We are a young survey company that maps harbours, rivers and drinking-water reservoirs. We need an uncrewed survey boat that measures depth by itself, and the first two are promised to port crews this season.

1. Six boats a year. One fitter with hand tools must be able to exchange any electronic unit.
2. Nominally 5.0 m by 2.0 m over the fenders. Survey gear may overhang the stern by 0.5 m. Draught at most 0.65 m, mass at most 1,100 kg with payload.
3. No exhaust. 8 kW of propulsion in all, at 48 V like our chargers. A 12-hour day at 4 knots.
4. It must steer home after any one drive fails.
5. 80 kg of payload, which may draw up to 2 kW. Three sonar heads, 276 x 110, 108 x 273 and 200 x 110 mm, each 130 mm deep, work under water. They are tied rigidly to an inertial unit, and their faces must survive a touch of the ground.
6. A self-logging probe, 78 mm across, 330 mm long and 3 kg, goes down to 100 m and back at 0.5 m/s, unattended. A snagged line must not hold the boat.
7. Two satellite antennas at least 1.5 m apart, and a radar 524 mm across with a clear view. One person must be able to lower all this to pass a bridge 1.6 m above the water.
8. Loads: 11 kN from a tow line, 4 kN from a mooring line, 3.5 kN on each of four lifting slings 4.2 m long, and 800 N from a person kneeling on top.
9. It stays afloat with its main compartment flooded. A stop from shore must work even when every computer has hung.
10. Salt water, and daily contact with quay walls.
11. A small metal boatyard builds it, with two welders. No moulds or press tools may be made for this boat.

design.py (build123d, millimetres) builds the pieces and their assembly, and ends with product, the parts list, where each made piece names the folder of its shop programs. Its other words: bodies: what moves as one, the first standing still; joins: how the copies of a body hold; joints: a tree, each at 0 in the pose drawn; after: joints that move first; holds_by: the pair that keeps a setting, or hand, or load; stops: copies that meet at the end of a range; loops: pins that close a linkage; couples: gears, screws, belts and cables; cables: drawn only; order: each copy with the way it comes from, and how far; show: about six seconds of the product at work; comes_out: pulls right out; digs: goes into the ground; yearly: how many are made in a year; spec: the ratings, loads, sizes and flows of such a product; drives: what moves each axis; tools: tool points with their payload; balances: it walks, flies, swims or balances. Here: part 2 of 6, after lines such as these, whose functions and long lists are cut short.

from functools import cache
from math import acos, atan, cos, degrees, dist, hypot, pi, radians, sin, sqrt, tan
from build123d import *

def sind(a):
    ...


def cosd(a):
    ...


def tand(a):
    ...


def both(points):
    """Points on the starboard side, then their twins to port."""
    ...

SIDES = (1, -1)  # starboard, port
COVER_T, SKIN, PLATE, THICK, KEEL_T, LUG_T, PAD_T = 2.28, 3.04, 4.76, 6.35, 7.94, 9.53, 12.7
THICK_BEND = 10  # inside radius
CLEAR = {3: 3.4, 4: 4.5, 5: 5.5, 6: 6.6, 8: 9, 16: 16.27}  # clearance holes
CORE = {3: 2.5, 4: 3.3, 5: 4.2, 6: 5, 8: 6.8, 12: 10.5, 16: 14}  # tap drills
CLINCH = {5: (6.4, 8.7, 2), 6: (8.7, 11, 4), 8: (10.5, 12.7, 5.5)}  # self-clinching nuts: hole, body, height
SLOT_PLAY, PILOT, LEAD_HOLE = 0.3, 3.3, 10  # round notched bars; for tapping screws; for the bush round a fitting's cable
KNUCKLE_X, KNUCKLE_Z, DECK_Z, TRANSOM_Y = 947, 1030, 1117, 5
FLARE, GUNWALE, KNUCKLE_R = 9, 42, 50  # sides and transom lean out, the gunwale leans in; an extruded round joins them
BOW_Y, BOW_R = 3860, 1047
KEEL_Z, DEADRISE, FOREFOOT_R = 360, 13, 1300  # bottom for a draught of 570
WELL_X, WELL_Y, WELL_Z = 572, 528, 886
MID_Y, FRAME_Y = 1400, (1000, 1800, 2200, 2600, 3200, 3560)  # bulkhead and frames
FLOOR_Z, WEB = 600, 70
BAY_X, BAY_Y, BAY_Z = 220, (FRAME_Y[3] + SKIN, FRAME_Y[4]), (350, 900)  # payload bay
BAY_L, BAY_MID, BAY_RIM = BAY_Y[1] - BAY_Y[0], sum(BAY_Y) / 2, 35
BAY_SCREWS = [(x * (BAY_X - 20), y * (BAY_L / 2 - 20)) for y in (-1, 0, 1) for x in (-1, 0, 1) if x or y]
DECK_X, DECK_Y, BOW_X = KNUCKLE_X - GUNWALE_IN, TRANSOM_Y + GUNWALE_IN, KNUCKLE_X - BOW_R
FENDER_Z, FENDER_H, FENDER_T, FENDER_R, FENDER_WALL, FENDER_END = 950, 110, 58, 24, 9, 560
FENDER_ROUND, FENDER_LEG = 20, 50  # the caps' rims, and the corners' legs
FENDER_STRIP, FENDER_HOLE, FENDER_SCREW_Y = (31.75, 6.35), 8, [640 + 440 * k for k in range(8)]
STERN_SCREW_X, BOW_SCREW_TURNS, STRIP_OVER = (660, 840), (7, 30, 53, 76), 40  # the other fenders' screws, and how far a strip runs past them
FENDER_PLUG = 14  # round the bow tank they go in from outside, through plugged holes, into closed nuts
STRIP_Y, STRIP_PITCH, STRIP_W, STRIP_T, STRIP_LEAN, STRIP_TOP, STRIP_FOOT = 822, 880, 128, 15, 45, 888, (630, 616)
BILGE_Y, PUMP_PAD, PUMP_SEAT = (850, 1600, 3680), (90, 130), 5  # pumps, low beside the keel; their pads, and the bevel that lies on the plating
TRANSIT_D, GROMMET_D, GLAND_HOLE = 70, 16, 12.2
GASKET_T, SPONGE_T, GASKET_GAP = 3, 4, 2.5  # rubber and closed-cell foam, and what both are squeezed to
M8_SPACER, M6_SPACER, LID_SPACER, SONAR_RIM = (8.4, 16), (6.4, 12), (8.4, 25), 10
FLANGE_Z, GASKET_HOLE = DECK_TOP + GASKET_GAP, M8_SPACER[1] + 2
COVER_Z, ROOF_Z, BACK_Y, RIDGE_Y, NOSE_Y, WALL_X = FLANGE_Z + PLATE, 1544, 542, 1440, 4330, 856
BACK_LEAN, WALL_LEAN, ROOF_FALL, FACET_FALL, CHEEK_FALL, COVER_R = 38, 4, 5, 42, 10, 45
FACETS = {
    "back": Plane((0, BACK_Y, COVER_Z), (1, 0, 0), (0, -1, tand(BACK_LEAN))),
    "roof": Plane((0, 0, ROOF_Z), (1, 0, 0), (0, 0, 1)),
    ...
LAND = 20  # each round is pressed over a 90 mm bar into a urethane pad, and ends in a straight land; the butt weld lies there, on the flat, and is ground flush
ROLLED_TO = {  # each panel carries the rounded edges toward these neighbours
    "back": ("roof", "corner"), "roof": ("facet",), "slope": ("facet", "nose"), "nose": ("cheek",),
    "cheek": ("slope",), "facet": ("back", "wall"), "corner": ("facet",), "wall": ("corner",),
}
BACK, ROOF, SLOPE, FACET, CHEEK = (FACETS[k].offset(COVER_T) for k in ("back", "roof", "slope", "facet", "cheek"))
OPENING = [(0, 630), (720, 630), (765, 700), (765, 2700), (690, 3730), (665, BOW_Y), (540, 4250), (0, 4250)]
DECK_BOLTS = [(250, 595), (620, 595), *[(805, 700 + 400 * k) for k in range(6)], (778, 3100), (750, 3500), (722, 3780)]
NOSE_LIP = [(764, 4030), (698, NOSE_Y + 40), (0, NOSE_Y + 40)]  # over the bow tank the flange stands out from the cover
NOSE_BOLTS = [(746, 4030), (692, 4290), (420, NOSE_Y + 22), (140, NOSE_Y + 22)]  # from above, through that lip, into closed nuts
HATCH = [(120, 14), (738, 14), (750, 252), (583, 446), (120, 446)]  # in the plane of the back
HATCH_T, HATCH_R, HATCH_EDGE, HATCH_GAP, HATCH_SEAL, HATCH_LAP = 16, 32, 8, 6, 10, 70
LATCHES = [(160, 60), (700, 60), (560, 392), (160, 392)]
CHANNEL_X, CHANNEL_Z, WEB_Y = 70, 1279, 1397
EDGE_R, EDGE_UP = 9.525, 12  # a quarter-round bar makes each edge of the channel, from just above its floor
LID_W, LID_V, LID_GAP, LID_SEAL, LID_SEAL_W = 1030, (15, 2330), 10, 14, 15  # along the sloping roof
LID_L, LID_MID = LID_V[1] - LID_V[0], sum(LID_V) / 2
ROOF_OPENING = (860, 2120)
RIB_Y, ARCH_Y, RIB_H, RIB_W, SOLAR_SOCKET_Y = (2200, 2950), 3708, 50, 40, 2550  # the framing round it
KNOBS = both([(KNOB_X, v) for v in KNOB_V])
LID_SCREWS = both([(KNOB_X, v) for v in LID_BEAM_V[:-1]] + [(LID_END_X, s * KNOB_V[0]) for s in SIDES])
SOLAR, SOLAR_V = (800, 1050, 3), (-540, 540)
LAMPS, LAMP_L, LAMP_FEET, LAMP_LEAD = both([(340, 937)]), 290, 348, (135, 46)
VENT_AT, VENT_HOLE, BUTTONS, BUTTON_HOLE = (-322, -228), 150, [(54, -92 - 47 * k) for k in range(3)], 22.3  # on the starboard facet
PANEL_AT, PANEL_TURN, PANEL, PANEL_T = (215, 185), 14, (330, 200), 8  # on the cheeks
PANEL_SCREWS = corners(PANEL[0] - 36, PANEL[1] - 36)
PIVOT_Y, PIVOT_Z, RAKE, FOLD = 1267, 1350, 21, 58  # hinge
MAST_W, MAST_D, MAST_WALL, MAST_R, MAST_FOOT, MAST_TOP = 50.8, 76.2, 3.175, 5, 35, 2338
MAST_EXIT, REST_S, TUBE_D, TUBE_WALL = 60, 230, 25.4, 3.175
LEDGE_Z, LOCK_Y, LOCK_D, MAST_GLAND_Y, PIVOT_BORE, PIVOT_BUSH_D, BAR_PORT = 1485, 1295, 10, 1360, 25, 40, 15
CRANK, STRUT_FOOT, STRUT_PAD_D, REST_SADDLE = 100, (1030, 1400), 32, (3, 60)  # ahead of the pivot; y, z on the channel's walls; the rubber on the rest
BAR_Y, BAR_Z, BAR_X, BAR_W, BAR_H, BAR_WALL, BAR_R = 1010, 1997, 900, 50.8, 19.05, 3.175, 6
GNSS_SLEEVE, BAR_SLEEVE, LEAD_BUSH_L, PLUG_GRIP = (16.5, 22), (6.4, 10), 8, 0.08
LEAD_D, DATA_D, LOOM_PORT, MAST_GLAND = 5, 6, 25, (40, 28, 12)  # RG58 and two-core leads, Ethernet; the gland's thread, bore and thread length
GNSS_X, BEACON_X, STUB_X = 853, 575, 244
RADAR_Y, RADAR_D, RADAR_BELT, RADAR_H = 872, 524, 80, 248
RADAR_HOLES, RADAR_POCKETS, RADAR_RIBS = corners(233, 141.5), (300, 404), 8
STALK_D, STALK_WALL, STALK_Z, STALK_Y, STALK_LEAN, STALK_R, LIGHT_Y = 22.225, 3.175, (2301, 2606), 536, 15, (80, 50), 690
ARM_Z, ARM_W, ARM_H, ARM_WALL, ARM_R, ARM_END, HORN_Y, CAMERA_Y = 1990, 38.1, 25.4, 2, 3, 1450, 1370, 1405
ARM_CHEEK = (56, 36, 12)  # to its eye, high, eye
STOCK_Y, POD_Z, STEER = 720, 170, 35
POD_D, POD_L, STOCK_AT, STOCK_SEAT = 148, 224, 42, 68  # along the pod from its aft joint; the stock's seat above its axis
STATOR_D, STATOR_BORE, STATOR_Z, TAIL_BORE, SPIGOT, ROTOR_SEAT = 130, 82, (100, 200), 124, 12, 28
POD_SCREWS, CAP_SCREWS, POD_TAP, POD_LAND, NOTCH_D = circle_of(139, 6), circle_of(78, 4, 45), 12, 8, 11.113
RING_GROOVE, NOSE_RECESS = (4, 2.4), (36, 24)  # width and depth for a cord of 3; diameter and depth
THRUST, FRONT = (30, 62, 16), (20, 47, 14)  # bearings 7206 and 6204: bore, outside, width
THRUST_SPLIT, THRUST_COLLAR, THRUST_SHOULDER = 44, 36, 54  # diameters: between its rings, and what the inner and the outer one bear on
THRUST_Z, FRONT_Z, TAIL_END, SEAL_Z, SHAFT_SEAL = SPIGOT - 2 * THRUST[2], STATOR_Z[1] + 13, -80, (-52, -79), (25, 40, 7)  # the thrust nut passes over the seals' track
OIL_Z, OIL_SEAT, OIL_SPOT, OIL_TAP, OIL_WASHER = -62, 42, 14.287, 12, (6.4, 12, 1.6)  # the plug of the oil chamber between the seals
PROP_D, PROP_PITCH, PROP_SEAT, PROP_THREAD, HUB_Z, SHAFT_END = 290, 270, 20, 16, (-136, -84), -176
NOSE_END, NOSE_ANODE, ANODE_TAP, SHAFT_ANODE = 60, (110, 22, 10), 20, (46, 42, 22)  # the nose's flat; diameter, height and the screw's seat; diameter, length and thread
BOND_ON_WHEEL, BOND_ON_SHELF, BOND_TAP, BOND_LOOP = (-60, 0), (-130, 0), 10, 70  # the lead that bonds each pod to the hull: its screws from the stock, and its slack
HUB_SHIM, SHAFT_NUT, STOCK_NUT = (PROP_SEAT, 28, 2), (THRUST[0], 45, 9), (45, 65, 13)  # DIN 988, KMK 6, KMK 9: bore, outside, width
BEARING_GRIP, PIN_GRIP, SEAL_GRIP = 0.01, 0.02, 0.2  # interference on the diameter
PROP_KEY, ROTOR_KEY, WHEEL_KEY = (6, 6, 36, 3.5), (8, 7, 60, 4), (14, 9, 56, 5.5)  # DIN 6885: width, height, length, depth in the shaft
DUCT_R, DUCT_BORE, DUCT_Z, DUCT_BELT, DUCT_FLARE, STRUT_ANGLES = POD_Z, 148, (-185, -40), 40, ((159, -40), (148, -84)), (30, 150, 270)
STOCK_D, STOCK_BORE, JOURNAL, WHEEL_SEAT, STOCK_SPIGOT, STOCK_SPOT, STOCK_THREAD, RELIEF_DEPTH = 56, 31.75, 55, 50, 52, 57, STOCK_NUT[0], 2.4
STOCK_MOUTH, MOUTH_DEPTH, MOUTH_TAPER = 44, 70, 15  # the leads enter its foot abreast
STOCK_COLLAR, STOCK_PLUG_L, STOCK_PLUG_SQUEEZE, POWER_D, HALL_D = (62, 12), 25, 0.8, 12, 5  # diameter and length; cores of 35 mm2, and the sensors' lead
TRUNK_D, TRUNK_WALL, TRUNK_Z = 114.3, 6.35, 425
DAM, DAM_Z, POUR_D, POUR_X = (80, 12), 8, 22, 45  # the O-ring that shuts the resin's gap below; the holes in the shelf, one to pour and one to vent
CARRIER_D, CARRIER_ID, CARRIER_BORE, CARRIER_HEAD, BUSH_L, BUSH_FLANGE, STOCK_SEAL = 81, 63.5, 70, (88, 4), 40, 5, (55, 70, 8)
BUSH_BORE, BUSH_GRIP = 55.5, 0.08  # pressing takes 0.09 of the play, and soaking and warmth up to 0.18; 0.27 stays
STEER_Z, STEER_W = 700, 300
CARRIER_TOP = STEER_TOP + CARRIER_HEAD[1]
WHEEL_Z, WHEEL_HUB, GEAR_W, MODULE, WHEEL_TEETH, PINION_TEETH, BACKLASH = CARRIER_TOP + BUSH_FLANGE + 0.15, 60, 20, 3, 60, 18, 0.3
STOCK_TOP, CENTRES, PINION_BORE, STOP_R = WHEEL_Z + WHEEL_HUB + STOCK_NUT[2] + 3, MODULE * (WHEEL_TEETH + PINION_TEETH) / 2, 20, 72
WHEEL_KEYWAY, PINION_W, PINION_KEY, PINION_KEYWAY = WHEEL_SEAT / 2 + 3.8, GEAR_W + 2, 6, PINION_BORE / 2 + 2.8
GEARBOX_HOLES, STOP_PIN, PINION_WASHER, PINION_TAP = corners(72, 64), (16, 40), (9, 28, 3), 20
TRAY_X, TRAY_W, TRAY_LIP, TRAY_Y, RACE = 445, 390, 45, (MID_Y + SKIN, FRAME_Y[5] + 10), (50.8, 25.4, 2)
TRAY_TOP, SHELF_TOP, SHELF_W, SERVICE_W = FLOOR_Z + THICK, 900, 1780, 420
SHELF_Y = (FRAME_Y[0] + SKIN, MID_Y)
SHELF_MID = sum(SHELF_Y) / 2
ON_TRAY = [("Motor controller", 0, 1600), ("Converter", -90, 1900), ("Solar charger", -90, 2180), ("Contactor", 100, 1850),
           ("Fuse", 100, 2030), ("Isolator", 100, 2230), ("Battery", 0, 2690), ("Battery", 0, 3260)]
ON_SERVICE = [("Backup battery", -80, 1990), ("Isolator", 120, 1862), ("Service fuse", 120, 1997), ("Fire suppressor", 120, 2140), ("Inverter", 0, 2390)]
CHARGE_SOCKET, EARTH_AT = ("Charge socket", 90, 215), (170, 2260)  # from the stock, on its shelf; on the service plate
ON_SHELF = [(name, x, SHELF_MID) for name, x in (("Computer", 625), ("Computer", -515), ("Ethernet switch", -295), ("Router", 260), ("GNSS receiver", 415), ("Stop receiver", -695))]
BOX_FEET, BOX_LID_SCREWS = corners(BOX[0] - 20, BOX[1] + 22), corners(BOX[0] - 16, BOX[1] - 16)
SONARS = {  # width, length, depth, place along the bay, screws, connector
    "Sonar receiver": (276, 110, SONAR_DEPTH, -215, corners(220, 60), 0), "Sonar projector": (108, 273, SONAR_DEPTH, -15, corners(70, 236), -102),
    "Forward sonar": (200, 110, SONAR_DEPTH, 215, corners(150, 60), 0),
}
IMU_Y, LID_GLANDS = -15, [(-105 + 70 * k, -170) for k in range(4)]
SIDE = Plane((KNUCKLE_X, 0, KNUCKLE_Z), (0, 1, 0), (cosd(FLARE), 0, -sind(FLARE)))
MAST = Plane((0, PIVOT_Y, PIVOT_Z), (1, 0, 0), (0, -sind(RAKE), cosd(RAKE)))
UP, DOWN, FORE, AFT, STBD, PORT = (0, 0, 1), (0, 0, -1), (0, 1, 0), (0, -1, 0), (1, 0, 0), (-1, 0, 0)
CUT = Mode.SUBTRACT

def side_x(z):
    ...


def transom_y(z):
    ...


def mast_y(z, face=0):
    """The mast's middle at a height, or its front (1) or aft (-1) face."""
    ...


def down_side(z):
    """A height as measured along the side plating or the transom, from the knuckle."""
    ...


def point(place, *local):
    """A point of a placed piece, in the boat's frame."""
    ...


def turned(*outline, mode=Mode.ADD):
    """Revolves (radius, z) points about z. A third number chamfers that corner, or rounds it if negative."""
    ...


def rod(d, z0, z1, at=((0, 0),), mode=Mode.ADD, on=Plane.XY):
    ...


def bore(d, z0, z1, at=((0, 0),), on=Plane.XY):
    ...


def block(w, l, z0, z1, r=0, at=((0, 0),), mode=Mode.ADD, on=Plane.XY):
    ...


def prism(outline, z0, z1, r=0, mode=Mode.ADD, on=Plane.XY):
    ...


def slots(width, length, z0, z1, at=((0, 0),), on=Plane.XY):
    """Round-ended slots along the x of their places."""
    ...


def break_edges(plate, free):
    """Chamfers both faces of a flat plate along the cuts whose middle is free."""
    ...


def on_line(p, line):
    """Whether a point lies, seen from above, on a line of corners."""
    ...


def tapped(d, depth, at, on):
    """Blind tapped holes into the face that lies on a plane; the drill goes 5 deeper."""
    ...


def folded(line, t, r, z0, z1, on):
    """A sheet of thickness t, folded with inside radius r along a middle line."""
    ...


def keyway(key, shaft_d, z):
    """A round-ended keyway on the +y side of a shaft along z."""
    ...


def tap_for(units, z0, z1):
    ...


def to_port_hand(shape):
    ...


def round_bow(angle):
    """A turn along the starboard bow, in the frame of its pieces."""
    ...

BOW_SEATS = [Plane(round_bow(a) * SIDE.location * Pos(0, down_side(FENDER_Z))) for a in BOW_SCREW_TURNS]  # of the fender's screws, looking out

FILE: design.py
def bay_ring(t, hole):
    with BuildPart() as part:
        block(2 * BAY_X, BAY_L, 0, t, 3)
        block(2 * (BAY_X - BAY_RIM), BAY_L - 2 * BAY_RIM, 0, t, 15, mode=CUT)
        bore(hole, 0, t, BAY_SCREWS)
    return part.part


def make_bay_rim():
    return bay_ring(LUG_T, 6)


def make_bay_gasket():
    return bay_ring(SPONGE_T, M6_SPACER[1] + 0.5)


def sonar_gasket(name):
    """A rim round the sonar's screws and connector."""
    w, l = SONARS[name][:2]
    with BuildPart() as part:
        block(w, l, 0, GASKET_T, 14)
        block(w - 2 * SONAR_RIM, l - 2 * SONAR_RIM, 0, GASKET_T, 14 - SONAR_RIM, mode=CUT)
    return part.part


def make_sonar_receiver_gasket():
    return sonar_gasket("Sonar receiver")


def make_sonar_projector_gasket():
    return sonar_gasket("Sonar projector")


def make_forward_sonar_gasket():
    return sonar_gasket("Forward sonar")


def make_bay_lid():
    with BuildPart() as part:
        block(2 * BAY_X, BAY_L, 0, THICK, 10)
        bore(CLEAR[6], 0, THICK, BAY_SCREWS)
        bore(16, 0, THICK, LID_GLANDS)  # M16 x 1.5
        tap_for([("Sonar interface", 0, 40)], 0, THICK)
    return part.part


def make_battery_tray():
    x, z = (TRAY_W + THICK) / 2, THICK / 2
    with BuildPart() as part:
        folded([(-x, TRAY_LIP), (-x, z), (x, z), (x, TRAY_LIP)], THICK, THICK_BEND, -TRAY_Y[1], -TRAY_Y[0], Plane.XZ)
        tap_for(ON_TRAY, 0, THICK)
        block(240, 380, 0, THICK, 40, [(x, y) for name, x, y in ON_TRAY if name == "Battery"], CUT)
    return part.part


def make_service_plate():
    with BuildPart() as part:
        block(SERVICE_W, BAY_Y[0] - FRAME_Y[1] + 10, 0, THICK, 5, [(0, (BAY_Y[0] + FRAME_Y[1] - 10) / 2)])
        tap_for(ON_SERVICE, 0, THICK)
        bore(6, 0, THICK, [EARTH_AT])
    return part.part


def make_electronics_shelf():
    y0, y1, z = SHELF_Y[0] + THICK / 2, SHELF_Y[1] - THICK / 2, -THICK / 2
    with BuildPart() as part:
        folded([(y0, -TRAY_LIP), (y0, z), (y1, z), (y1, -TRAY_LIP)], THICK, THICK_BEND, -SHELF_W / 2, SHELF_W / 2, Plane.YZ)
        tap_for(ON_SHELF, -THICK, 0)
        bore(5, -THICK, 0, [(x, SHELF_MID + y) for x, y in BOX_FEET])
    return part.part


def make_cable_tray():
    with BuildPart() as part:
        block(RACE[0], RACE[1], 0, TRAY_Y[1] - TRAY_Y[0], at=[(0, RACE[1] / 2)])
        block(RACE[0] - 2 * RACE[2], RACE[1], 0, TRAY_Y[1] - TRAY_Y[0], at=[(0, RACE[1] / 2 + RACE[2])], mode=CUT)
    return part.part


def make_pump_pad():
    with BuildPart() as part:
        block(*PUMP_PAD, 0, THICK, 10)
        split(bisect_by=Plane((PUMP_SEAT - PUMP_PAD[0] / 2, 0, 0), z_dir=(sind(DEADRISE), 0, cosd(DEADRISE))))
        tap_for([("Bilge pump", 0, 0)], 0, THICK)
    return part.part


# ---------------------------------------------------------------- fenders
FENDER_X, FENDER_Y = side_x(FENDER_Z) + SKIN / cosd(FLARE), transom_y(FENDER_Z) - PLATE / cosd(FLARE)  # the middle of the fender's back


def fender_section(on=Plane.XY, lean=FLARE, hollow=True):
    """D section with its back on the y axis, leaning with the plating."""
    with BuildSketch(on) as section:
        for inset, mode in ((0, Mode.ADD), (FENDER_WALL, CUT))[:1 + hollow]:
            with BuildSketch(mode=Mode.PRIVATE) as d:
                with Locations((FENDER_T / 2, 0)):
                    Rectangle(FENDER_T - 2 * inset, FENDER_H - 2 * inset)
                fillet(d.vertices().group_by(Axis.X)[1], FENDER_R - inset)
            add(d.sketch, rotation=-lean, mode=mode)
    return section.sketch


def straight_fender(end):
    """From the leg of a corner to a square end."""
    with BuildPart() as part:
        extrude(fender_section(Plane.XY.offset(FENDER_LEG)), end - FENDER_LEG, dir=UP)
    return part.part


def make_fender_corner():
    """Two short legs of the fender's section. Its nose is carried round the corner, about an axis that leans with the plating."""
    mitre, inset = Plane((0, 0, 0), z_dir=(1, 0, 1)), (FENDER_T - FENDER_R) / cosd(FLARE)
    turn = Plane((inset, 0, -inset), (cosd(FLARE), -sind(FLARE), 0), (tand(FLARE), 1, -tand(FLARE)))
    start = Plane(turn.origin, z_dir=-turn.y_dir)
    with BuildPart() as part:
        extrude(fender_section(Plane.XY.offset(-FENDER_H), hollow=False), FENDER_H + FENDER_LEG, dir=UP)
        split(bisect_by=start)
        split(bisect_by=mitre)
        revolve(part.faces().filter_by(start)[0], Axis(turn.origin, turn.z_dir), 60)
        split(bisect_by=mitre)
        mirror(about=mitre)
    return part.part


FENDER_BACK = Plane((0, 0, 0), UP, (cosd(FLARE), -sind(FLARE), 0))


def make_port_fender():
    with BuildPart() as part:
        add(straight_fender(BOW_Y - FENDER_Y))
        bore(FENDER_HOLE, 0, FENDER_WALL, [(y - FENDER_Y, 0) for y in FENDER_SCREW_Y], FENDER_BACK)
    return part.part


def make_starboard_fender():
    return to_port_hand(make_port_fender())


def make_starboard_stern_fender():
    with BuildPart() as part:
        add(straight_fender(FENDER_X - FENDER_END - FENDER_R))
        bore(FENDER_HOLE, 0, FENDER_WALL, [(FENDER_X - x, 0) for x in STERN_SCREW_X], FENDER_BACK)
    return part.part


def make_port_stern_fender():
    return to_port_hand(make_starboard_stern_fender())


def make_fender_cap():
    with BuildPart() as part:
        extrude(fender_section(lean=0, hollow=False), FENDER_R, dir=UP)
        rim = part.edges().group_by(Axis.Z)[-1].sort_by(Axis.X)[1:]
        fillet(rim, FENDER_ROUND)
    return part.part


def make_starboard_bow_fender():
    with BuildPart() as part:
        revolve(fender_section(Plane((FENDER_X, 0, 0), STBD, AFT)), Axis((BOW_X, 0, 0), UP), 90)
        split(bisect_by=Plane.YZ)
        for plane in (Plane(Pos(0, 0, -FENDER_Z) * screw.location) for screw in BOW_SEATS):
            bore(FENDER_HOLE, 0, FENDER_T / 2, on=plane)
            bore(FENDER_PLUG, FENDER_T / 2, SKIN + FENDER_T + 1, on=plane)
    return part.part


def make_port_bow_fender():
    return to_port_hand(make_starboard_bow_fender())


BAR_BACK = SKIN + FENDER_WALL  # from the inside of the plating to a fender's strip


def make_starboard_bow_fender_strip():
    over = degrees(STRIP_OVER / BOW_R)
    start = Plane(point(SIDE, 0, down_side(FENDER_Z), BAR_BACK + FENDER_STRIP[1] / 2), SIDE.z_dir, AFT)
    with BuildPart() as part:
        with BuildSketch(Plane(round_bow(BOW_SCREW_TURNS[0] - over) * start.location)):
            Rectangle(*FENDER_STRIP[::-1])
        revolve(axis=Axis((BOW_X, 0, 0), UP), revolution_arc=BOW_SCREW_TURNS[-1] - BOW_SCREW_TURNS[0] + 2 * over)
        for plane in BOW_SEATS:
            bore(CLEAR[6], SKIN, FENDER_T, on=plane)
    return part.part


def make_port_bow_fender_strip():
    return to_port_hand(make_starboard_bow_fender_strip())


def make_fender_plug():
    shank = FENDER_PLUG / 2 + 0.3
    with BuildPart() as part:
        turned((0, -FENDER_WALL), (shank, -FENDER_WALL, 1), (shank, 0), (shank + 2, 0), (shank + 2, 1.5, -1), (0, 1.5))
    return part.part


def fender_strip(screws):
    with BuildPart() as part:
        block(screws[-1] - screws[0] + 2 * STRIP_OVER, FENDER_STRIP[0], 0, FENDER_STRIP[1], at=[((screws[-1] + screws[0]) / 2, 0)])
        bore(6, 0, FENDER_STRIP[1], [(u, 0) for u in screws])
    return part.part


def make_fender_strip():
    return fender_strip(FENDER_SCREW_Y)


def make_stern_fender_strip():
    return fender_strip(STERN_SCREW_X)


def rubbing_strip(foot_z):
    half, drop = STRIP_W / 2 / cosd(STRIP_LEAN), (STRIP_TOP - foot_z) / cosd(FLARE)
    run = drop * tand(STRIP_LEAN)
    with BuildPart() as part:
        with BuildSketch() as shape:
            Polygon((-half, 0), (-half - run, -drop), (half - run, -drop), (half, 0), align=None)
            heel, toe = shape.vertices().group_by(Axis.Y)[0].sort_by(Axis.X)
            fillet(heel, 30)
            fillet(shape.vertices().sort_by_distance(toe)[0], 60)
        extrude(amount=STRIP_T, dir=UP)
    return part.part


def make_aft_rubbing_strip():
    return rubbing_strip(STRIP_FOOT[0])


def make_rubbing_strip():
    return rubbing_strip(STRIP_FOOT[1])


# ================================================================ cover
def edge_axis(a, b):
    """The plane across the rounded edge between two panels, on its axis."""
    one, two = FACETS[a], FACETS[b]
    axis = one.offset(-COVER_R).intersect(two.offset(-COVER_R))
    return Plane(axis.position, one.z_dir, one.z_dir.cross(two.z_dir))


@cache
def cover_form():
    """The room inside the starboard half of the cover."""
    with BuildPart() as form:
        with Locations((0, 0, COVER_Z)):
            Box(KNUCKLE_X, NOSE_Y + 100, ROOF_Z, align=Align.MIN)
        for plane in FACETS.values():
            split(bisect_by=plane, keep=Keep.BOTTOM)
        for a, neighbours in ROLLED_TO.items():
            for b in neighbours:
                turn = FACETS[a].z_dir.get_angle(FACETS[b].z_dir)
                with BuildSketch(edge_axis(a, b)):
                    Polygon((0, 0), (3 * COVER_R, 0), (3 * COVER_R * cosd(turn), 3 * COVER_R * sind(turn)), align=None)
                    Circle(COVER_R, mode=CUT)
                extrude(amount=2 * NOSE_Y, both=True, mode=CUT)
    return form.part


ROUNDS = [(a, b) for a, neighbours in ROLLED_TO.items() for b in neighbours]


def round_end(a, b):
    """The plane in which the round from a ends on b, looking into b's flat."""
    one, two = FACETS[a].z_dir, FACETS[b].z_dir
    return Plane(edge_axis(a, b).origin, two, two * one.dot(two) - one)


def cover_flat(name):
    return max(cover_form().faces().filter_by(GeomType.PLANE), key=lambda f: f.normal_at().dot(FACETS[name].z_dir))


def cover_land(a, b):
    """The strip of b's flat that goes with a's round. It is mitred to the flat's other rounds."""
    start = round_end(a, b)
    land = cover_flat(b).split(start.offset(LAND), Keep.BOTTOM)
    for other in (round_end(c if d == b else d, b) for c, d in ROUNDS if b in (c, d) and a not in (c, d)):
        way = start.z_dir - other.z_dir
        land = land.split(Plane(way * (start.origin.dot(start.z_dir) - other.origin.dot(other.z_dir)) / way.length**2, z_dir=way), Keep.BOTTOM)
    return land


@cache
def cover_panel(name):
    """A flat panel with its rounds and their lands, less the lands of its neighbours; those on the centre line are whole."""
    flat = cover_flat(name)
    for a in (a for a, b in ROUNDS if b == name):
        flat -= cover_land(a, name)
    axes = [edge_axis(name, b) for b in ROLLED_TO[name]]
    rolls = [min(cover_form().faces().filter_by(GeomType.CYLINDER), key=lambda f: sum(abs(hypot(*tuple(axis.to_local_coords(Vector(v)))[:2]) - COVER_R) for v in f.vertices())) for axis in axes]
    with BuildPart() as part:
        for face in (flat, *rolls, *[cover_land(name, b) for b in ROLLED_TO[name]]):
            thicken(face, COVER_T)
        if FACETS[name].z_dir.X == 0:
            mirror(about=Plane.YZ)
    return part.part


def hatch_outline(inset, on=Plane.XY, side=1):
    with BuildSketch(on) as outline:
        Polygon(*[(side * u, v) for u, v in HATCH][::side], align=None)
        if inset:
            offset(amount=-inset, kind=Kind.INTERSECTION)
        fillet(outline.vertices(), HATCH_R)
    return outline.sketch


CHANNEL_V = (CHANNEL_Z - COVER_Z) / cosd(BACK_LEAN)


def make_cover_back():
    with BuildPart() as part:
        add(cover_panel("back"))
        for x, v in ((CHANNEL_X, CHANNEL_V), (CHANNEL_X + EDGE_R, CHANNEL_V + EDGE_UP)):
            block(2 * x, 600, -100, 1, at=[(0, v + 300)], mode=CUT, on=BACK)
        for s in SIDES:
            extrude(hatch_outline(HATCH_LAP, BACK, s), -COVER_T, dir=BACK.z_dir, mode=CUT)
        bore(CLINCH[6][0], -COVER_T, 0, both(LATCHES), BACK)
    return part.part


LAMP_BOLTS, LAMP_LEADS = [(x + s * LAMP_FEET / 2, y) for x, y in LAMPS for s in SIDES], [(x + LAMP_LEAD[0], y + LAMP_LEAD[1]) for x, y in LAMPS]


def make_cover_roof():
    with BuildPart() as part:
        add(cover_panel("roof"))
        block(2 * (CHANNEL_X + EDGE_R), 2 * WEB_Y, -COVER_T, 0, mode=CUT, on=ROOF)
        bore(CLINCH[8][0], -COVER_T, 0, LAMP_BOLTS, ROOF)
        bore(GROMMET_D, -COVER_T, 0, LAMP_LEADS, ROOF)
    return part.part


LID = Plane(point(SLOPE, 0, LID_MID, 0), SLOPE.x_dir, SLOPE.z_dir)


def make_cover_slope():
    with BuildPart() as part:
        add(cover_panel("slope"))
        block(*ROOF_OPENING, -COVER_T, 0, 60, mode=CUT, on=LID)
        bore(CLINCH[8][0], -COVER_T, 0, KNOBS + LID_SCREWS, LID)
    return part.part


def make_cover_nose():
    return cover_panel("nose")


def make_starboard_facet():
    with BuildPart() as part:
        add(cover_panel("facet"))
        bore(VENT_HOLE, -COVER_T, 0, [VENT_AT], FACET)
        bore(BUTTON_HOLE, -COVER_T, 0, BUTTONS, FACET)
    return part.part


def make_port_facet():
    return to_port_hand(cover_panel("facet"))


PANEL_PLACE = CHEEK.location * Pos(*PANEL_AT) * Rot(0, 0, PANEL_TURN)


def make_starboard_cheek():
    with BuildPart() as part:
        add(cover_panel("cheek"))
        block(PANEL[0] - 70, PANEL[1] - 70, -COVER_T, 0, 20, mode=CUT, on=Plane(PANEL_PLACE))
        bore(PILOT, -COVER_T, 0, PANEL_SCREWS, Plane(PANEL_PLACE))
    return part.part


def make_port_cheek():
    return to_port_hand(make_starboard_cheek())


def make_starboard_wall():
    return cover_panel("wall")


def make_port_wall():
    return to_port_hand(cover_panel("wall"))


def make_starboard_corner():
    return cover_panel("corner")


def make_port_corner():
    return to_port_hand(cover_panel("corner"))


COVER_FOOT = [(0, BACK_Y - 4), (786, BACK_Y - 4), (WALL_X + 4, BACK_Y + 94), (WALL_X + 4, 2880), (785, 3730), *NOSE_LIP]


def cover_ring(t, deck_hole, nose_hole):
    """Half of the ring that the cover stands on."""
    with BuildPart() as part:
        prism(COVER_FOOT + OPENING[::-1], 0, t)
        bore(deck_hole, 0, t, DECK_BOLTS)
        bore(nose_hole, 0, t, NOSE_BOLTS)
    return part.part


def make_cover_flange():
    blank = cover_ring(PLATE, CLINCH[8][0], CLEAR[8])
    with BuildPart() as part:
        add(blank)
        break_edges(part, lambda p: on_line(p, OPENING) or on_line(p, COVER_FOOT))
    return part.part


def make_cover_gasket():
    return cover_ring(SPONGE_T, GASKET_HOLE, GASKET_HOLE)


def make_cover_web():
    cut = section(cover_form(), Plane.XZ.offset(-WEB_Y - SKIN), mode=Mode.PRIVATE)
    with BuildPart() as part:
        extrude(Plane.XZ.offset(-WEB_Y - SKIN).to_local_coords(cut), SKIN, dir=UP)
        block(2 * OPENING[2][0], 2 * (CHANNEL_Z - COVER_Z - 50), 0, SKIN, 60, [(0, COVER_Z)], CUT)
        bore(180, 0, SKIN, [(240, 1385)])
        bore(140, 0, SKIN, [(460, 1365)])
        mirror(about=Plane.YZ)
    return part.part


CARLING_X = ROOF_OPENING[0] / 2


def slope_z(y):
    return ROOF_Z - (y - RIDGE_Y) * tand(ROOF_FALL)


def cover_rib(y, whole=False):
    """A band inside the cover's section: from the flange to a carling, or right across."""
    plane = Plane.XZ.offset(-y - SKIN)
    cut = plane.to_local_coords(section(cover_form(), plane, mode=Mode.PRIVATE))
    with BuildPart() as part:
        extrude(cut, SKIN, dir=UP)
        extrude(Pos(-RIB_W, -RIB_H) * cut, SKIN, dir=UP, mode=CUT)
        if whole:
            mirror(about=Plane.YZ)
        else:
            split(bisect_by=Plane.YZ.offset(CARLING_X + PLATE))
    return part.part


def make_aft_cover_rib():
    return cover_rib(RIB_Y[0])


def make_fore_cover_rib():
    return cover_rib(RIB_Y[1])


def make_cover_arch():
    return cover_rib(ARCH_Y, whole=True)


SOLAR_SOCKET_Z = slope_z(SOLAR_SOCKET_Y) - RIB_H / 2


def make_carling():
    """Under each long edge of the roof opening, from the web to the arch."""
    top = [(ARCH_Y, slope_z(ARCH_Y)), (RIDGE_Y, ROOF_Z), (WEB_Y + SKIN, ROOF_Z)]
    with BuildPart() as part:
        prism(top + [(y, z - RIB_H) for y, z in top[::-1]], 0, PLATE)
        bore(BUTTON_HOLE, 0, PLATE, [(SOLAR_SOCKET_Y, SOLAR_SOCKET_Z)])
    return part.part


def back_y(z):
    return BACK_Y + (z - COVER_Z) * tand(BACK_LEAN)


def edge_path(depth):
    """Up the back and along the roof, so far under the cover's outer face."""
    (_, y, z), top = point(BACK, 0, CHANNEL_V + EDGE_UP, -depth), ROOF_Z + COVER_T - depth
    return [(y, z), (y + (top - z) * tand(BACK_LEAN), top), (WEB_Y, top)]


def edge_line(side=1):
    """Through the middle of the bar."""
    with BuildLine(Plane.YZ.offset(side * (CHANNEL_X + EDGE_R / 2))) as path:
        FilletPolyline(*edge_path(EDGE_R / 2), radius=COVER_R + COVER_T - EDGE_R / 2)
    return path.wire()


def make_starboard_channel_edge():
    with BuildPart() as part:
        with BuildSketch(Plane((CHANNEL_X + EDGE_R, *edge_path(EDGE_R)[0]), PORT, BACK.y_dir)):
            Circle(EDGE_R)
            Rectangle(EDGE_R, EDGE_R, align=Align.MIN, mode=Mode.INTERSECT)
        sweep(path=edge_line())
    return part.part


def make_port_channel_edge():
    return to_port_hand(make_starboard_channel_edge())


def make_channel_wall():
    low, step = CHANNEL_Z - PLATE, CHANNEL_Z + EDGE_UP * cosd(BACK_LEAN)
    with BuildPart() as part:
        with BuildSketch() as shape:
            Polygon((back_y(step), step), (back_y(low), low), (WEB_Y, low), *edge_path(EDGE_R)[::-1], align=None)
            fillet(shape.vertices().group_by(Axis.Y)[-1].sort_by(Axis.X)[0], COVER_R + COVER_T - EDGE_R)
        extrude(amount=PLATE, dir=UP)
        bore(CLEAR[16], 0, PLATE, [(PIVOT_Y, PIVOT_Z)])
    return part.part


def make_channel_floor():
    with BuildPart() as part:
        block(2 * CHANNEL_X, WEB_Y - back_y(CHANNEL_Z), 0, PLATE, at=[(0, (WEB_Y + back_y(CHANNEL_Z)) / 2)])
        bore(MAST_GLAND[0] + 0.3, 0, PLATE, [(0, MAST_GLAND_Y)])
    return part.part


def make_mast_ledge():
    with BuildPart() as part:
        block(2 * CHANNEL_X, WEB_Y - mast_y(LEDGE_Z, 1), 0, LUG_T, at=[(0, (WEB_Y + mast_y(LEDGE_Z, 1)) / 2)])
        bore(LOCK_D + 0.3, 0, LUG_T, [(0, LOCK_Y), ((MAST_W + LUG_T) / 2, LOCK_Y)])  # in the second hole, the pin holds the folded mast down by a crank's heel
    return part.part


def make_mast_rest():
    with BuildPart() as part:
        rod(TUBE_D, -CHANNEL_X, CHANNEL_X)
        bore(TUBE_D - 2 * TUBE_WALL, -CHANNEL_X, CHANNEL_X)
    return part.part


def make_rest_saddle():
    t, length = REST_SADDLE
    with BuildPart() as part:
        tube(TUBE_D + 2 * t, t, -length / 2, length / 2)
        split(bisect_by=Plane.XZ, keep=Keep.BOTTOM)
    return part.part


def make_strut_pad():
    with BuildPart() as part:
        rod(STRUT_PAD_D, 0, PAD_T)
        bore(8, 0, PAD_T)
    return part.part


def make_starboard_hatch():
    with BuildPart() as part:
        extrude(hatch_outline(0), HATCH_T, dir=UP)
        fillet(part.edges().group_by(Axis.Z)[-1], HATCH_EDGE)
        bore(CLEAR[6], 0, HATCH_T, LATCHES)
    return part.part


def make_port_hatch():
    return to_port_hand(make_starboard_hatch())


def make_hatch_seal():  # inside the latches
    with BuildPart() as part:
        extrude(hatch_outline(HATCH_LAP - 12), HATCH_SEAL, dir=UP)
        extrude(hatch_outline(HATCH_LAP - 2), HATCH_SEAL, dir=UP, mode=CUT)
    return part.part


def make_roof_lid():
    t, flat, lip = COVER_T, 2 * COVER_T + 1, 0.5 - LID_GAP
    x, v = (LID_W - t) / 2, (LID_L - t) / 2
    with BuildPart() as part:
        folded([(-x, lip), (-x, t / 2), (x, t / 2), (x, lip)], t, t, flat - LID_L / 2, LID_L / 2 - flat, Plane.XZ)
        folded([(-v, lip), (-v, t / 2), (v, t / 2), (v, lip)], t, t, flat - LID_W / 2, LID_W / 2 - flat, Plane.YZ)
        bore(CLEAR[8], 0, t, KNOBS + LID_SCREWS)
        bore(12, 0, t, [(0, v) for v in SOLAR_V])  # solar leads
    return part.part


def make_lid_beam():
    """Its toes reach over the rim, inside the seal, and bear on the carlings under a load."""
    toe = 0.5 - LID_GAP
    half = [(CARLING_X - 60, -RIB_H), (CARLING_X - 4, toe - 15), (CARLING_X - 4, toe), (CARLING_X + 8, toe), (CARLING_X + 8, 0)]
    with BuildPart() as part:
        prism(half + [(-x, z) for x, z in half[::-1]], 0, PLATE)
    return part.part


def make_lid_seal():
    with BuildPart() as part:
        for out, mode in ((10 + LID_SEAL_W, Mode.ADD), (10, CUT)):
            block(ROOF_OPENING[0] + 2 * out, ROOF_OPENING[1] + 2 * out, 0, LID_SEAL, 60 + out, mode=mode)
    return part.part


def make_dark_panel():
    with BuildPart() as part:
        block(*PANEL, 0, PANEL_T, 12)
        bore(6, 0, PANEL_T, PANEL_SCREWS)
    return part.part


# ================================================================ mast
MAST_L = (MAST_TOP - PIVOT_Z) / cosd(RAKE)
BAR_HALF, PIVOT_BUSH_L = BAR_X - MAST_W / 2, CHANNEL_X - MAST_W / 2 - 0.2
TONGUE_Z = LEDGE_Z + LUG_T + 1
TONGUE_Y = mast_y(TONGUE_Z, 1)


def box_tube(w, h, wall, r, z0, z1):
    block(w, h, z0, z1, r)
    block(w - 2 * wall, h - 2 * wall, z0, z1, r - wall, mode=CUT)


def on_mast(y, z):
    """A point of the centre plane, across and along the mast."""
    local = MAST.to_local_coords(Vector(0, y, z))
    return local.Y, local.Z


STALK_PORT, STALK_HOLE = Plane((0, *on_mast(mast_y(STALK_Z[0], -1), STALK_Z[0])), z_dir=(0, cosd(RAKE), -sind(RAKE))), 22.5  # level, as the stalk enters
MAST_PORTS = {"arm": (1, on_mast(mast_y(ARM_Z, 1), ARM_Z)[1], 16), "loom": (1, MAST_EXIT, LOOM_PORT)}


def make_mast_tube():
    with BuildPart() as part:
        box_tube(MAST_W, MAST_D, MAST_WALL, MAST_R, -MAST_FOOT, MAST_L + MAST_D)
        split(bisect_by=Plane((0, 0, MAST_L), z_dir=(0, sind(RAKE), cosd(RAKE))), keep=Keep.BOTTOM)
        bore(PIVOT_BORE, -MAST_W, MAST_W, on=Plane.YZ)  # pivot
        bore(BAR_PORT, -MAST_W, MAST_W, [on_mast(BAR_Y, BAR_Z)], Plane.YZ)  # cable ways
        bore(STALK_HOLE, -STALK_D, STALK_D, on=STALK_PORT)
        for face, s, d in MAST_PORTS.values():
            bore(d, 0, MAST_D, on=Plane((0, 0, s), z_dir=(0, face, 0)))
    return part.part


def make_pivot_bush():
    with BuildPart() as part:
        turned((CLEAR[16] / 2, -10), (PIVOT_BORE / 2 - 0.05, -10, 0.5), (PIVOT_BORE / 2 - 0.05, 0), (PIVOT_BUSH_D / 2, 0, 0.5), (PIVOT_BUSH_D / 2, PIVOT_BUSH_L, 1), (CLEAR[16] / 2, PIVOT_BUSH_L, 0.25))
    return part.part


def when_folded(ahead, above):
    """Across and along the mast: the point that lies so far from the pivot when the mast is folded."""
    return ahead * cosd(RAKE + FOLD) + above * sind(RAKE + FOLD), above * cosd(RAKE + FOLD) - ahead * sind(RAKE + FOLD)


def make_mast_crank():
    """On each side of the mast's foot, round the pivot's bush. When the mast is folded, its heel stands just under the ledge, behind the lock pin."""
    side, heel, top = MAST_D / 2 - MAST_R - 5, LOCK_Y - PIVOT_Y - LOCK_D / 2 - 0.5, LEDGE_Z - PIVOT_Z - 1
    with BuildPart() as part:
        prism([(-side, -side), (side + 10, -side), (CRANK + 8, -14), when_folded(heel, top - 20), when_folded(heel, top), when_folded(2, top), (side, 70), (-side, 70)], 0, LUG_T, 2)
        bore(PIVOT_BUSH_D + 1, 0, LUG_T)
        bore(8, 0, LUG_T, [(CRANK, 0)])
    return part.part


def make_mast_tongue():
    with BuildPart() as part:
        block(MAST_W - 2 * MAST_R, 66, 0, THICK, 2, [(0, TONGUE_Y + 33)])
        bore(LOCK_D + 0.3, 0, THICK, [(0, LOCK_Y)])
    return part.part


BAR_LEADS = (GNSS_X - 34, BEACON_X - 22, STUB_X - 10)  # cable holes
BAR_BOLTS = ((GNSS_X, GNSS_SLEEVE), (BEACON_X, BAR_SLEEVE), (STUB_X, BAR_SLEEVE))  # each is tightened on a sleeve that passes the lower wall


def make_crossbar():
    with BuildPart() as part:
        box_tube(BAR_W, BAR_H, BAR_WALL, BAR_R, 0, BAR_HALF)
        for x, (bolt, sleeve) in BAR_BOLTS:
            bore(bolt, 0, BAR_H, on=Plane((0, 0, x - MAST_W / 2), z_dir=FORE))
            bore(sleeve + 0.5, -BAR_H, 0, on=Plane((0, 0, x - MAST_W / 2), z_dir=FORE))
        for x in BAR_LEADS:
            bore(LEAD_HOLE, 0, BAR_H, on=Plane((0, 0, x - MAST_W / 2), z_dir=FORE))
    return part.part


def make_crossbar_plug():
    with BuildPart() as part:
        block(BAR_W, BAR_H, 0, 3, BAR_R)
        wall = BAR_WALL - PLUG_GRIP / 2
        block(BAR_W - 2 * wall, BAR_H - 2 * wall, -12, 0, BAR_R - wall)
    return part.part

def make_stalk_plug():
    shank = (STALK_D + PLUG_GRIP) / 2 - STALK_WALL
    with BuildPart() as part:
        turned((0, -12), (shank, -12, 1), (shank, 0), (STALK_D / 2, 0), (STALK_D / 2, 3, -1.5), (0, 3))
    return part.part


def make_radar_plate():
    with BuildPart() as part:
        with BuildSketch():
            RectangleRounded(283, 192, 24)
            with Locations((0, 190), (0, -190), (225, 0), (-225, 0)):
                Circle(110, mode=CUT)
        extrude(amount=THICK)
        bore(CLEAR[8], 0, THICK, RADAR_HOLES)
        bore(24, 0, THICK, [(0, mast_y(MAST_TOP) - RADAR_Y)])
    return part.part


STALK_START = mast_y(STALK_Z[0], -1) + 12
STALK_PATH = [(STALK_START, STALK_Z[0]), (STALK_Y, STALK_Z[0]), (STALK_Y + (STALK_Z[1] - STALK_Z[0]) * tand(STALK_LEAN), STALK_Z[1]), (LIGHT_Y + 25, STALK_Z[1])]
LIGHT_Z = STALK_Z[1] + STALK_D / 2 + PLATE


def stalk_line():
    with BuildLine(Plane.YZ) as path:
        FilletPolyline(*STALK_PATH, radius=list(STALK_R))
    return path.wire()


def make_light_stalk():
    with BuildPart() as part:
        with BuildSketch(Plane((0, *STALK_PATH[0]), z_dir=AFT)):
            Circle(STALK_D / 2)
            Circle(STALK_D / 2 - STALK_WALL, mode=CUT)
        sweep(path=stalk_line())
        bore(LEAD_HOLE, STALK_Z[1], LIGHT_Z, [(0, LIGHT_Y)])  # cable hole
    return part.part


LIGHT_SCREWS = both([(23, 0)])


def make_light_pad():
    with BuildPart() as part:
        rod(64, 0, PLATE)
        bore(4, 0, PLATE, LIGHT_SCREWS)
        bore(LEAD_HOLE, 0, PLATE)
    return part.part


ARM_Y = mast_y(ARM_Z, 1)
ARM_L = ARM_END - ARM_Y
HORN_Z = ARM_Z + ARM_H / 2 + PLATE
HORN_SCREWS, CAMERA_SCREWS = both([(32, HORN_Y)]), [(0, CAMERA_Y + s * 30) for s in SIDES]


def make_horn_arm():
    with BuildPart() as part:
        box_tube(ARM_W, ARM_H, ARM_WALL, ARM_R, -ARM_H, ARM_L)
        split(bisect_by=Plane((0, 0, 0), z_dir=(0, sind(RAKE), cosd(RAKE))))
        for _, y in CAMERA_SCREWS:
            bore(PILOT, 0, ARM_H, on=Plane((0, 0, y - ARM_Y), z_dir=AFT))
        for y, way in ((CAMERA_Y, AFT), (HORN_Y, FORE)):  # cable holes
            bore(LEAD_HOLE, 0, ARM_H, on=Plane((0, 0, y - ARM_Y), z_dir=way))
    return part.part


def make_arm_cheek():
    """On each side of the arm's root, welded to the mast, and to the arm through its eye."""
    length, high, eye = ARM_CHEEK
    with BuildPart() as part:
        with BuildSketch():
            Polygon(*[(mast_y(ARM_Z + v, 1) - ARM_Y, v) for v in (high / 2, -high / 2)], (length, -high / 2), (length, high / 2), align=None)
            with Locations((length, 0)):
                Circle(high / 2)
                Circle(eye / 2, mode=CUT)
        extrude(amount=SKIN, dir=UP)
    return part.part


def make_horn_plate():
    with BuildPart() as part:
        prism([(-50, HORN_Y - 60), (50, HORN_Y - 60), (50, HORN_Y + 40), (20, HORN_Y + 145), (-20, HORN_Y + 145), (-50, HORN_Y + 40)], 0, PLATE, 10)
        bore(4, 0, PLATE, HORN_SCREWS)
        bore(LEAD_HOLE, 0, PLATE, [(0, HORN_Y)])
    return part.part


# ================================================================ pods, along z with the bow toward +z
def ring_groove(r, z):
    """For an O-ring of 3 mm cord on a spigot in a bore of radius r."""
    half, root = RING_GROOVE[0] / 2, r - RING_GROOVE[1]
    turned((root, z - half), (r, z - half), (r, z + half), (root, z + half), mode=CUT)


def pod_shell(spare=0):
    """The turned tube. Its bores keep spare metal until stock and struts are welded on."""
    r, tail, stator = POD_D / 2, TAIL_BORE / 2 - spare, STATOR_D / 2 - spare
    with BuildPart() as part:
        turned((tail, 0, 1 + spare), (r, 0, 0.3), (r, POD_L, 0.3), (stator, POD_L, 1 + spare), (stator, STATOR_Z[0]), (tail, STATOR_Z[0]))
    return part.part


def make_pod_housing():
    shell = pod_shell()
    with BuildPart() as part:
        add(shell)
        for end in (Plane((0, 0, 0), STBD, DOWN), Plane.XY.offset(POD_L)):
            tapped(4, POD_TAP, POD_SCREWS, end)
        top = Plane((0, 0, STOCK_AT), z_dir=FORE)
        bore(STOCK_SPOT, STOCK_SEAT, POD_D, on=top)
        bore(STOCK_SPIGOT, 0, POD_D, on=top)
    return part.part


def make_pod_tail():
    r, spigot, race, seal = POD_D / 2, TAIL_BORE / 2 - 0.05, THRUST[1] / 2, SHAFT_SEAL[1] / 2
    with BuildPart() as part:
        turned((seal, TAIL_END, 1), (38, TAIL_END, -2), (r, -POD_LAND), (r, 0, 0.3), (spigot, 0), (spigot, SPIGOT, 1), (race, SPIGOT, 0.5), (race, THRUST_Z),
               (THRUST_SHOULDER / 2, THRUST_Z), (THRUST_SHOULDER / 2, THRUST_Z - 13), (14, THRUST_Z - 13), (14, SEAL_Z[0] + SHAFT_SEAL[2]), (seal, SEAL_Z[0] + SHAFT_SEAL[2]))
        ring_groove(TAIL_BORE / 2, SPIGOT / 2)
        bore(CLEAR[4], -POD_LAND, 0, POD_SCREWS)
        bore(NOTCH_D, TAIL_END, -POD_LAND, POD_SCREWS)
        tapped(5, POD_TAP, CAP_SCREWS, Plane.XY.offset(SPIGOT))
        plug = Plane((0, OIL_SEAT, OIL_Z), z_dir=FORE)
        bore(OIL_SPOT, 0, POD_D, on=plug)
        bore(6, -OIL_TAP, 0, on=plug)
        bore(CORE[6], -OIL_SEAT, 0, on=plug)
    return part.part


def make_pod_nose():
    r, spigot, race, floor = POD_D / 2, STATOR_D / 2 - 0.05, FRONT[1] / 2, FRONT_Z + FRONT[2] + 1 - POD_L
    recess, deep = NOSE_RECESS
    with BuildPart() as part:
        turned((race, -SPIGOT, 0.5), (spigot, -SPIGOT, 1), (spigot, 0), (r, 0, 0.3), (r, POD_LAND + r, 4 - r), (0, POD_LAND + r), (0, deep), (recess / 2, deep), (recess / 2, floor), (race, floor))
        split(bisect_by=Plane.XY.offset(NOSE_END), keep=Keep.BOTTOM)
        tapped(8, ANODE_TAP, [(0, 0)], Plane.XY.offset(NOSE_END))
        ring_groove(STATOR_D / 2, -SPIGOT / 2)
        bore(CLEAR[4], 0, POD_LAND, POD_SCREWS)
        slots(NOTCH_D, 2 * NOTCH_D, POD_LAND, POD_D, PolarLocations(hypot(*POD_SCREWS[0]) + NOTCH_D / 2, len(POD_SCREWS)).locations)  # open to the outside
    return part.part


def make_bearing_cap():
    with BuildPart() as part:
        rod(96, 0, PLATE)
        bore(THRUST_SHOULDER, 0, PLATE)
        bore(CLEAR[5], 0, PLATE, CAP_SCREWS)
    return part.part


PROP_KEY_Z, ROTOR_KEY_Z, SHAFT_THREAD_Z = sum(HUB_Z) / 2 + 1, sum(STATOR_Z) / 2, (THRUST_Z - 11, THRUST_Z - 1.5)


def make_propeller_shaft(spare=0):
    """The seals' track is turned with spare metal, then ground and hard chromed."""
    seat_r, seal_r, race_r, rotor_r, front_r = PROP_SEAT / 2 - 0.01, SHAFT_SEAL[0] / 2 + spare, THRUST[0] / 2, ROTOR_SEAT / 2 + 0.015, (FRONT[0] + BEARING_GRIP) / 2
    end, shoulder, relief, relief_r = PROP_THREAD / 2, HUB_Z[1] + HUB_SHIM[2], SHAFT_THREAD_Z[1], (THRUST[0] - RELIEF_DEPTH) / 2
    with BuildPart() as part:
        turned((0, SHAFT_END), (end, SHAFT_END, 1.5), (end, HUB_Z[0] - 2), (end - 1.5, HUB_Z[0] - 2), (end - 1.5, HUB_Z[0] + 2), (seat_r, HUB_Z[0] + 2, 0.5),
               (seat_r, shoulder), (seal_r, shoulder, 0.8 + spare), (seal_r, SHAFT_THREAD_Z[0]), (race_r, SHAFT_THREAD_Z[0], 1),
               (race_r, relief), (relief_r, relief), (relief_r, relief + 3), (race_r, relief + 3), (race_r, SPIGOT),
               (THRUST_COLLAR / 2, SPIGOT, 0.3), (THRUST_COLLAR / 2, STATOR_Z[0], 0.3), (rotor_r, STATOR_Z[0]), (rotor_r, STATOR_Z[1]), (13, STATOR_Z[1] + 3), (13, FRONT_Z),
               (front_r, FRONT_Z), (front_r, FRONT_Z + FRONT[2], 0.8), (0, FRONT_Z + FRONT[2]))
        keyway(PROP_KEY, PROP_SEAT, PROP_KEY_Z)
        keyway(ROTOR_KEY, ROTOR_SEAT, ROTOR_KEY_Z)
    return part.part


def make_duct():
    lip, throat = DUCT_FLARE
    with BuildPart() as part:
        turned((*lip, -4), (DUCT_R, DUCT_Z[1], -6), (DUCT_R, DUCT_Z[1] - DUCT_BELT), (DUCT_BORE + 8, DUCT_Z[0]), (DUCT_BORE + 4, DUCT_Z[0]), (DUCT_BORE, HUB_Z[0]), throat)
    return part.part


def make_duct_strut():
    (r0, z0), (r1, z1) = DUCT_FLARE
    tip = [(sqrt((r0 + (r1 - r0) * f) ** 2 - (THICK / 2) ** 2), z0 + (z1 - z0) * f) for f in (0.1, 0.85)]
    with BuildPart() as part:
        prism([(POD_D / 2, 6), (POD_D / 2, 70), *tip], 0, THICK)
    return part.part


STOCK_Z = POD_Z + STOCK_SEAT
WHEEL_KEY_Z = WHEEL_Z + WHEEL_HUB / 2 - 1


def make_stock():
    inner, collar, wheel, top = STOCK_BORE / 2, TRUNK_Z - BUSH_FLANGE - 0.15 - STOCK_Z, WHEEL_Z - STOCK_Z, STOCK_TOP - STOCK_Z
    journal, seat_r, relief = JOURNAL / 2 - 0.02, WHEEL_SEAT / 2 - 0.04, (STOCK_THREAD - RELIEF_DEPTH) / 2
    flare, rim, mouth = collar - STOCK_COLLAR[1], STOCK_COLLAR[0] / 2, STOCK_MOUTH / 2
    with BuildPart() as part:
        turned((inner, MOUTH_DEPTH + MOUTH_TAPER), (mouth, MOUTH_DEPTH), (mouth, -6, -2.5), (STOCK_SPIGOT / 2 - 0.1, -6, 0.5), (STOCK_SPIGOT / 2 - 0.1, 0), (STOCK_D / 2, 0), (STOCK_D / 2, flare - 6), (rim, flare), (rim, collar, 0.5), (journal, collar),
               (journal, wheel, 0.8), (seat_r, wheel), (seat_r, wheel + WHEEL_HUB - 1, 0.5), (relief, wheel + WHEEL_HUB - 1), (relief, wheel + WHEEL_HUB + 2),
               (STOCK_THREAD / 2, wheel + WHEEL_HUB + 2), (STOCK_THREAD / 2, top, 1.2), (inner, top, 1))
        keyway(WHEEL_KEY, WHEEL_SEAT, WHEEL_KEY_Z - STOCK_Z)
    return part.part


CARRIER_L, SEAL_DEPTH = CARRIER_TOP - TRUNK_Z, BUSH_L + STOCK_SEAL[2] + 1


def make_trunk():
    """A plain tube, welded through the bottom and under the shelf."""
    with BuildPart() as part:
        tube(TRUNK_D, TRUNK_WALL, 0, STEER_Z - TRUNK_Z)
    return part.part


def make_bush_carrier():
    """Holds bushes and seal in line. It is bedded in the trunk when all welding is done; the shelf locates its head."""
    r, seat_r, inner, head, neck = CARRIER_D / 2, CARRIER_BORE / 2, CARRIER_ID / 2, CARRIER_HEAD[0] / 2, CARRIER_L - CARRIER_HEAD[1]
    with BuildPart() as part:
        turned((seat_r, 0, 1), (r, 0, 1), (r, neck), (head, neck), (head, CARRIER_L, 0.5), (seat_r, CARRIER_L, 1), (seat_r, CARRIER_L - SEAL_DEPTH),
               (inner, CARRIER_L - SEAL_DEPTH), (inner, SEAL_DEPTH), (seat_r, SEAL_DEPTH))
    return part.part


def make_carrier_bedding():
    """Resin 10 thick, which takes up what the welds have pulled. It is poured through the shelf onto an O-ring that centres the carrier's foot."""
    dam = o_ring(*DAM)
    with BuildPart() as part:
        rod(TRUNK_D - 2 * TRUNK_WALL, DAM_Z, STEER_Z - TRUNK_Z)
        bore(CARRIER_D, DAM_Z, STEER_Z - TRUNK_Z)
        with Locations((0, 0, DAM_Z)):
            add(dam, mode=CUT)
    return part.part


def make_stock_bush():
    inner, outer = BUSH_BORE / 2, (CARRIER_BORE + BUSH_GRIP) / 2
    with BuildPart() as part:
        turned((inner, -BUSH_L, 0.5), (outer, -BUSH_L, 1), (outer, 0), (40, 0), (40, BUSH_FLANGE, 0.5), (inner, BUSH_FLANGE, 1))
    return part.part


def make_steering_shelf():
    leg, aft = FRAME_Y[0] - STOCK_Y + SKIN / 2, WELL_Y + SKIN - STOCK_Y
    with BuildPart() as part:
        folded([(aft, THICK / 2), (leg, THICK / 2), (leg, FLOOR_Z - STEER_Z)], THICK, THICK_BEND, -STEER_W / 2, STEER_W / 2, Plane.YZ)
        bore(CARRIER_D + 0.4, 0, THICK)
        bore(POUR_D, 0, THICK, both([(POUR_X, 0)]))
        bore(6, 0, THICK, [BOND_ON_SHELF])
        bore(30, 0, THICK, [(0, CENTRES)])
        bore(CLEAR[6], 0, THICK, [(x, CENTRES + y) for x, y in GEARBOX_HOLES])
        with BuildSketch():  # the ends of this slot are the hard stops
            SlotArc(CenterArc((0, 0), STOP_R, 270 - STEER - 1, 2 * STEER + 2), STOP_PIN[0] + 2)
        extrude(amount=THICK, mode=CUT)
        tap_for([CHARGE_SOCKET], 0, THICK)
    return part.part


def spur_gear(teeth, width):
    """Involute teeth of 20 degrees, with one on +x."""
    pitch = MODULE * teeth / 2
    base, root, tip = pitch * cosd(20), pitch - 1.25 * MODULE, pitch + MODULE - 0.02

    def flank(r, side, k):
        pressure = sqrt(max(r * r / base**2 - 1, 0))
        half = (pi * MODULE - BACKLASH) / (4 * pitch) + tand(20) - radians(20) - (pressure - atan(pressure))
        return r * cos(2 * pi * k / teeth + side * half), r * sin(2 * pi * k / teeth + side * half)

    start = max(base, root)
    with BuildSketch() as wheel:
        with BuildLine():
            for k in range(teeth):
                for side in (-1, 1):
                    ThreePointArc(*(flank(r, side, k) for r in (start, (start + tip) / 2, tip)))
                    if start > root:
                        Line(flank(root, side, k), flank(start, side, k))
                Line(flank(tip, -1, k), flank(tip, 1, k))
                Line(flank(root, 1, k), flank(root, -1, k + 1))
        make_face()
    extrude(wheel.sketch, width, dir=UP)


def wheel_blank():
    tip = MODULE * (WHEEL_TEETH + 2) / 2
    with BuildPart() as part:
        turned((WHEEL_SEAT / 2, 0, 0.5), (tip, 0), (tip, GEAR_W), (38, GEAR_W), (38, WHEEL_HUB, 1), (WHEEL_SEAT / 2, WHEEL_HUB))
    return part.part


def pinion_blank():
    return ring(PINION_BORE, MODULE * (PINION_TEETH + 2), PINION_W)
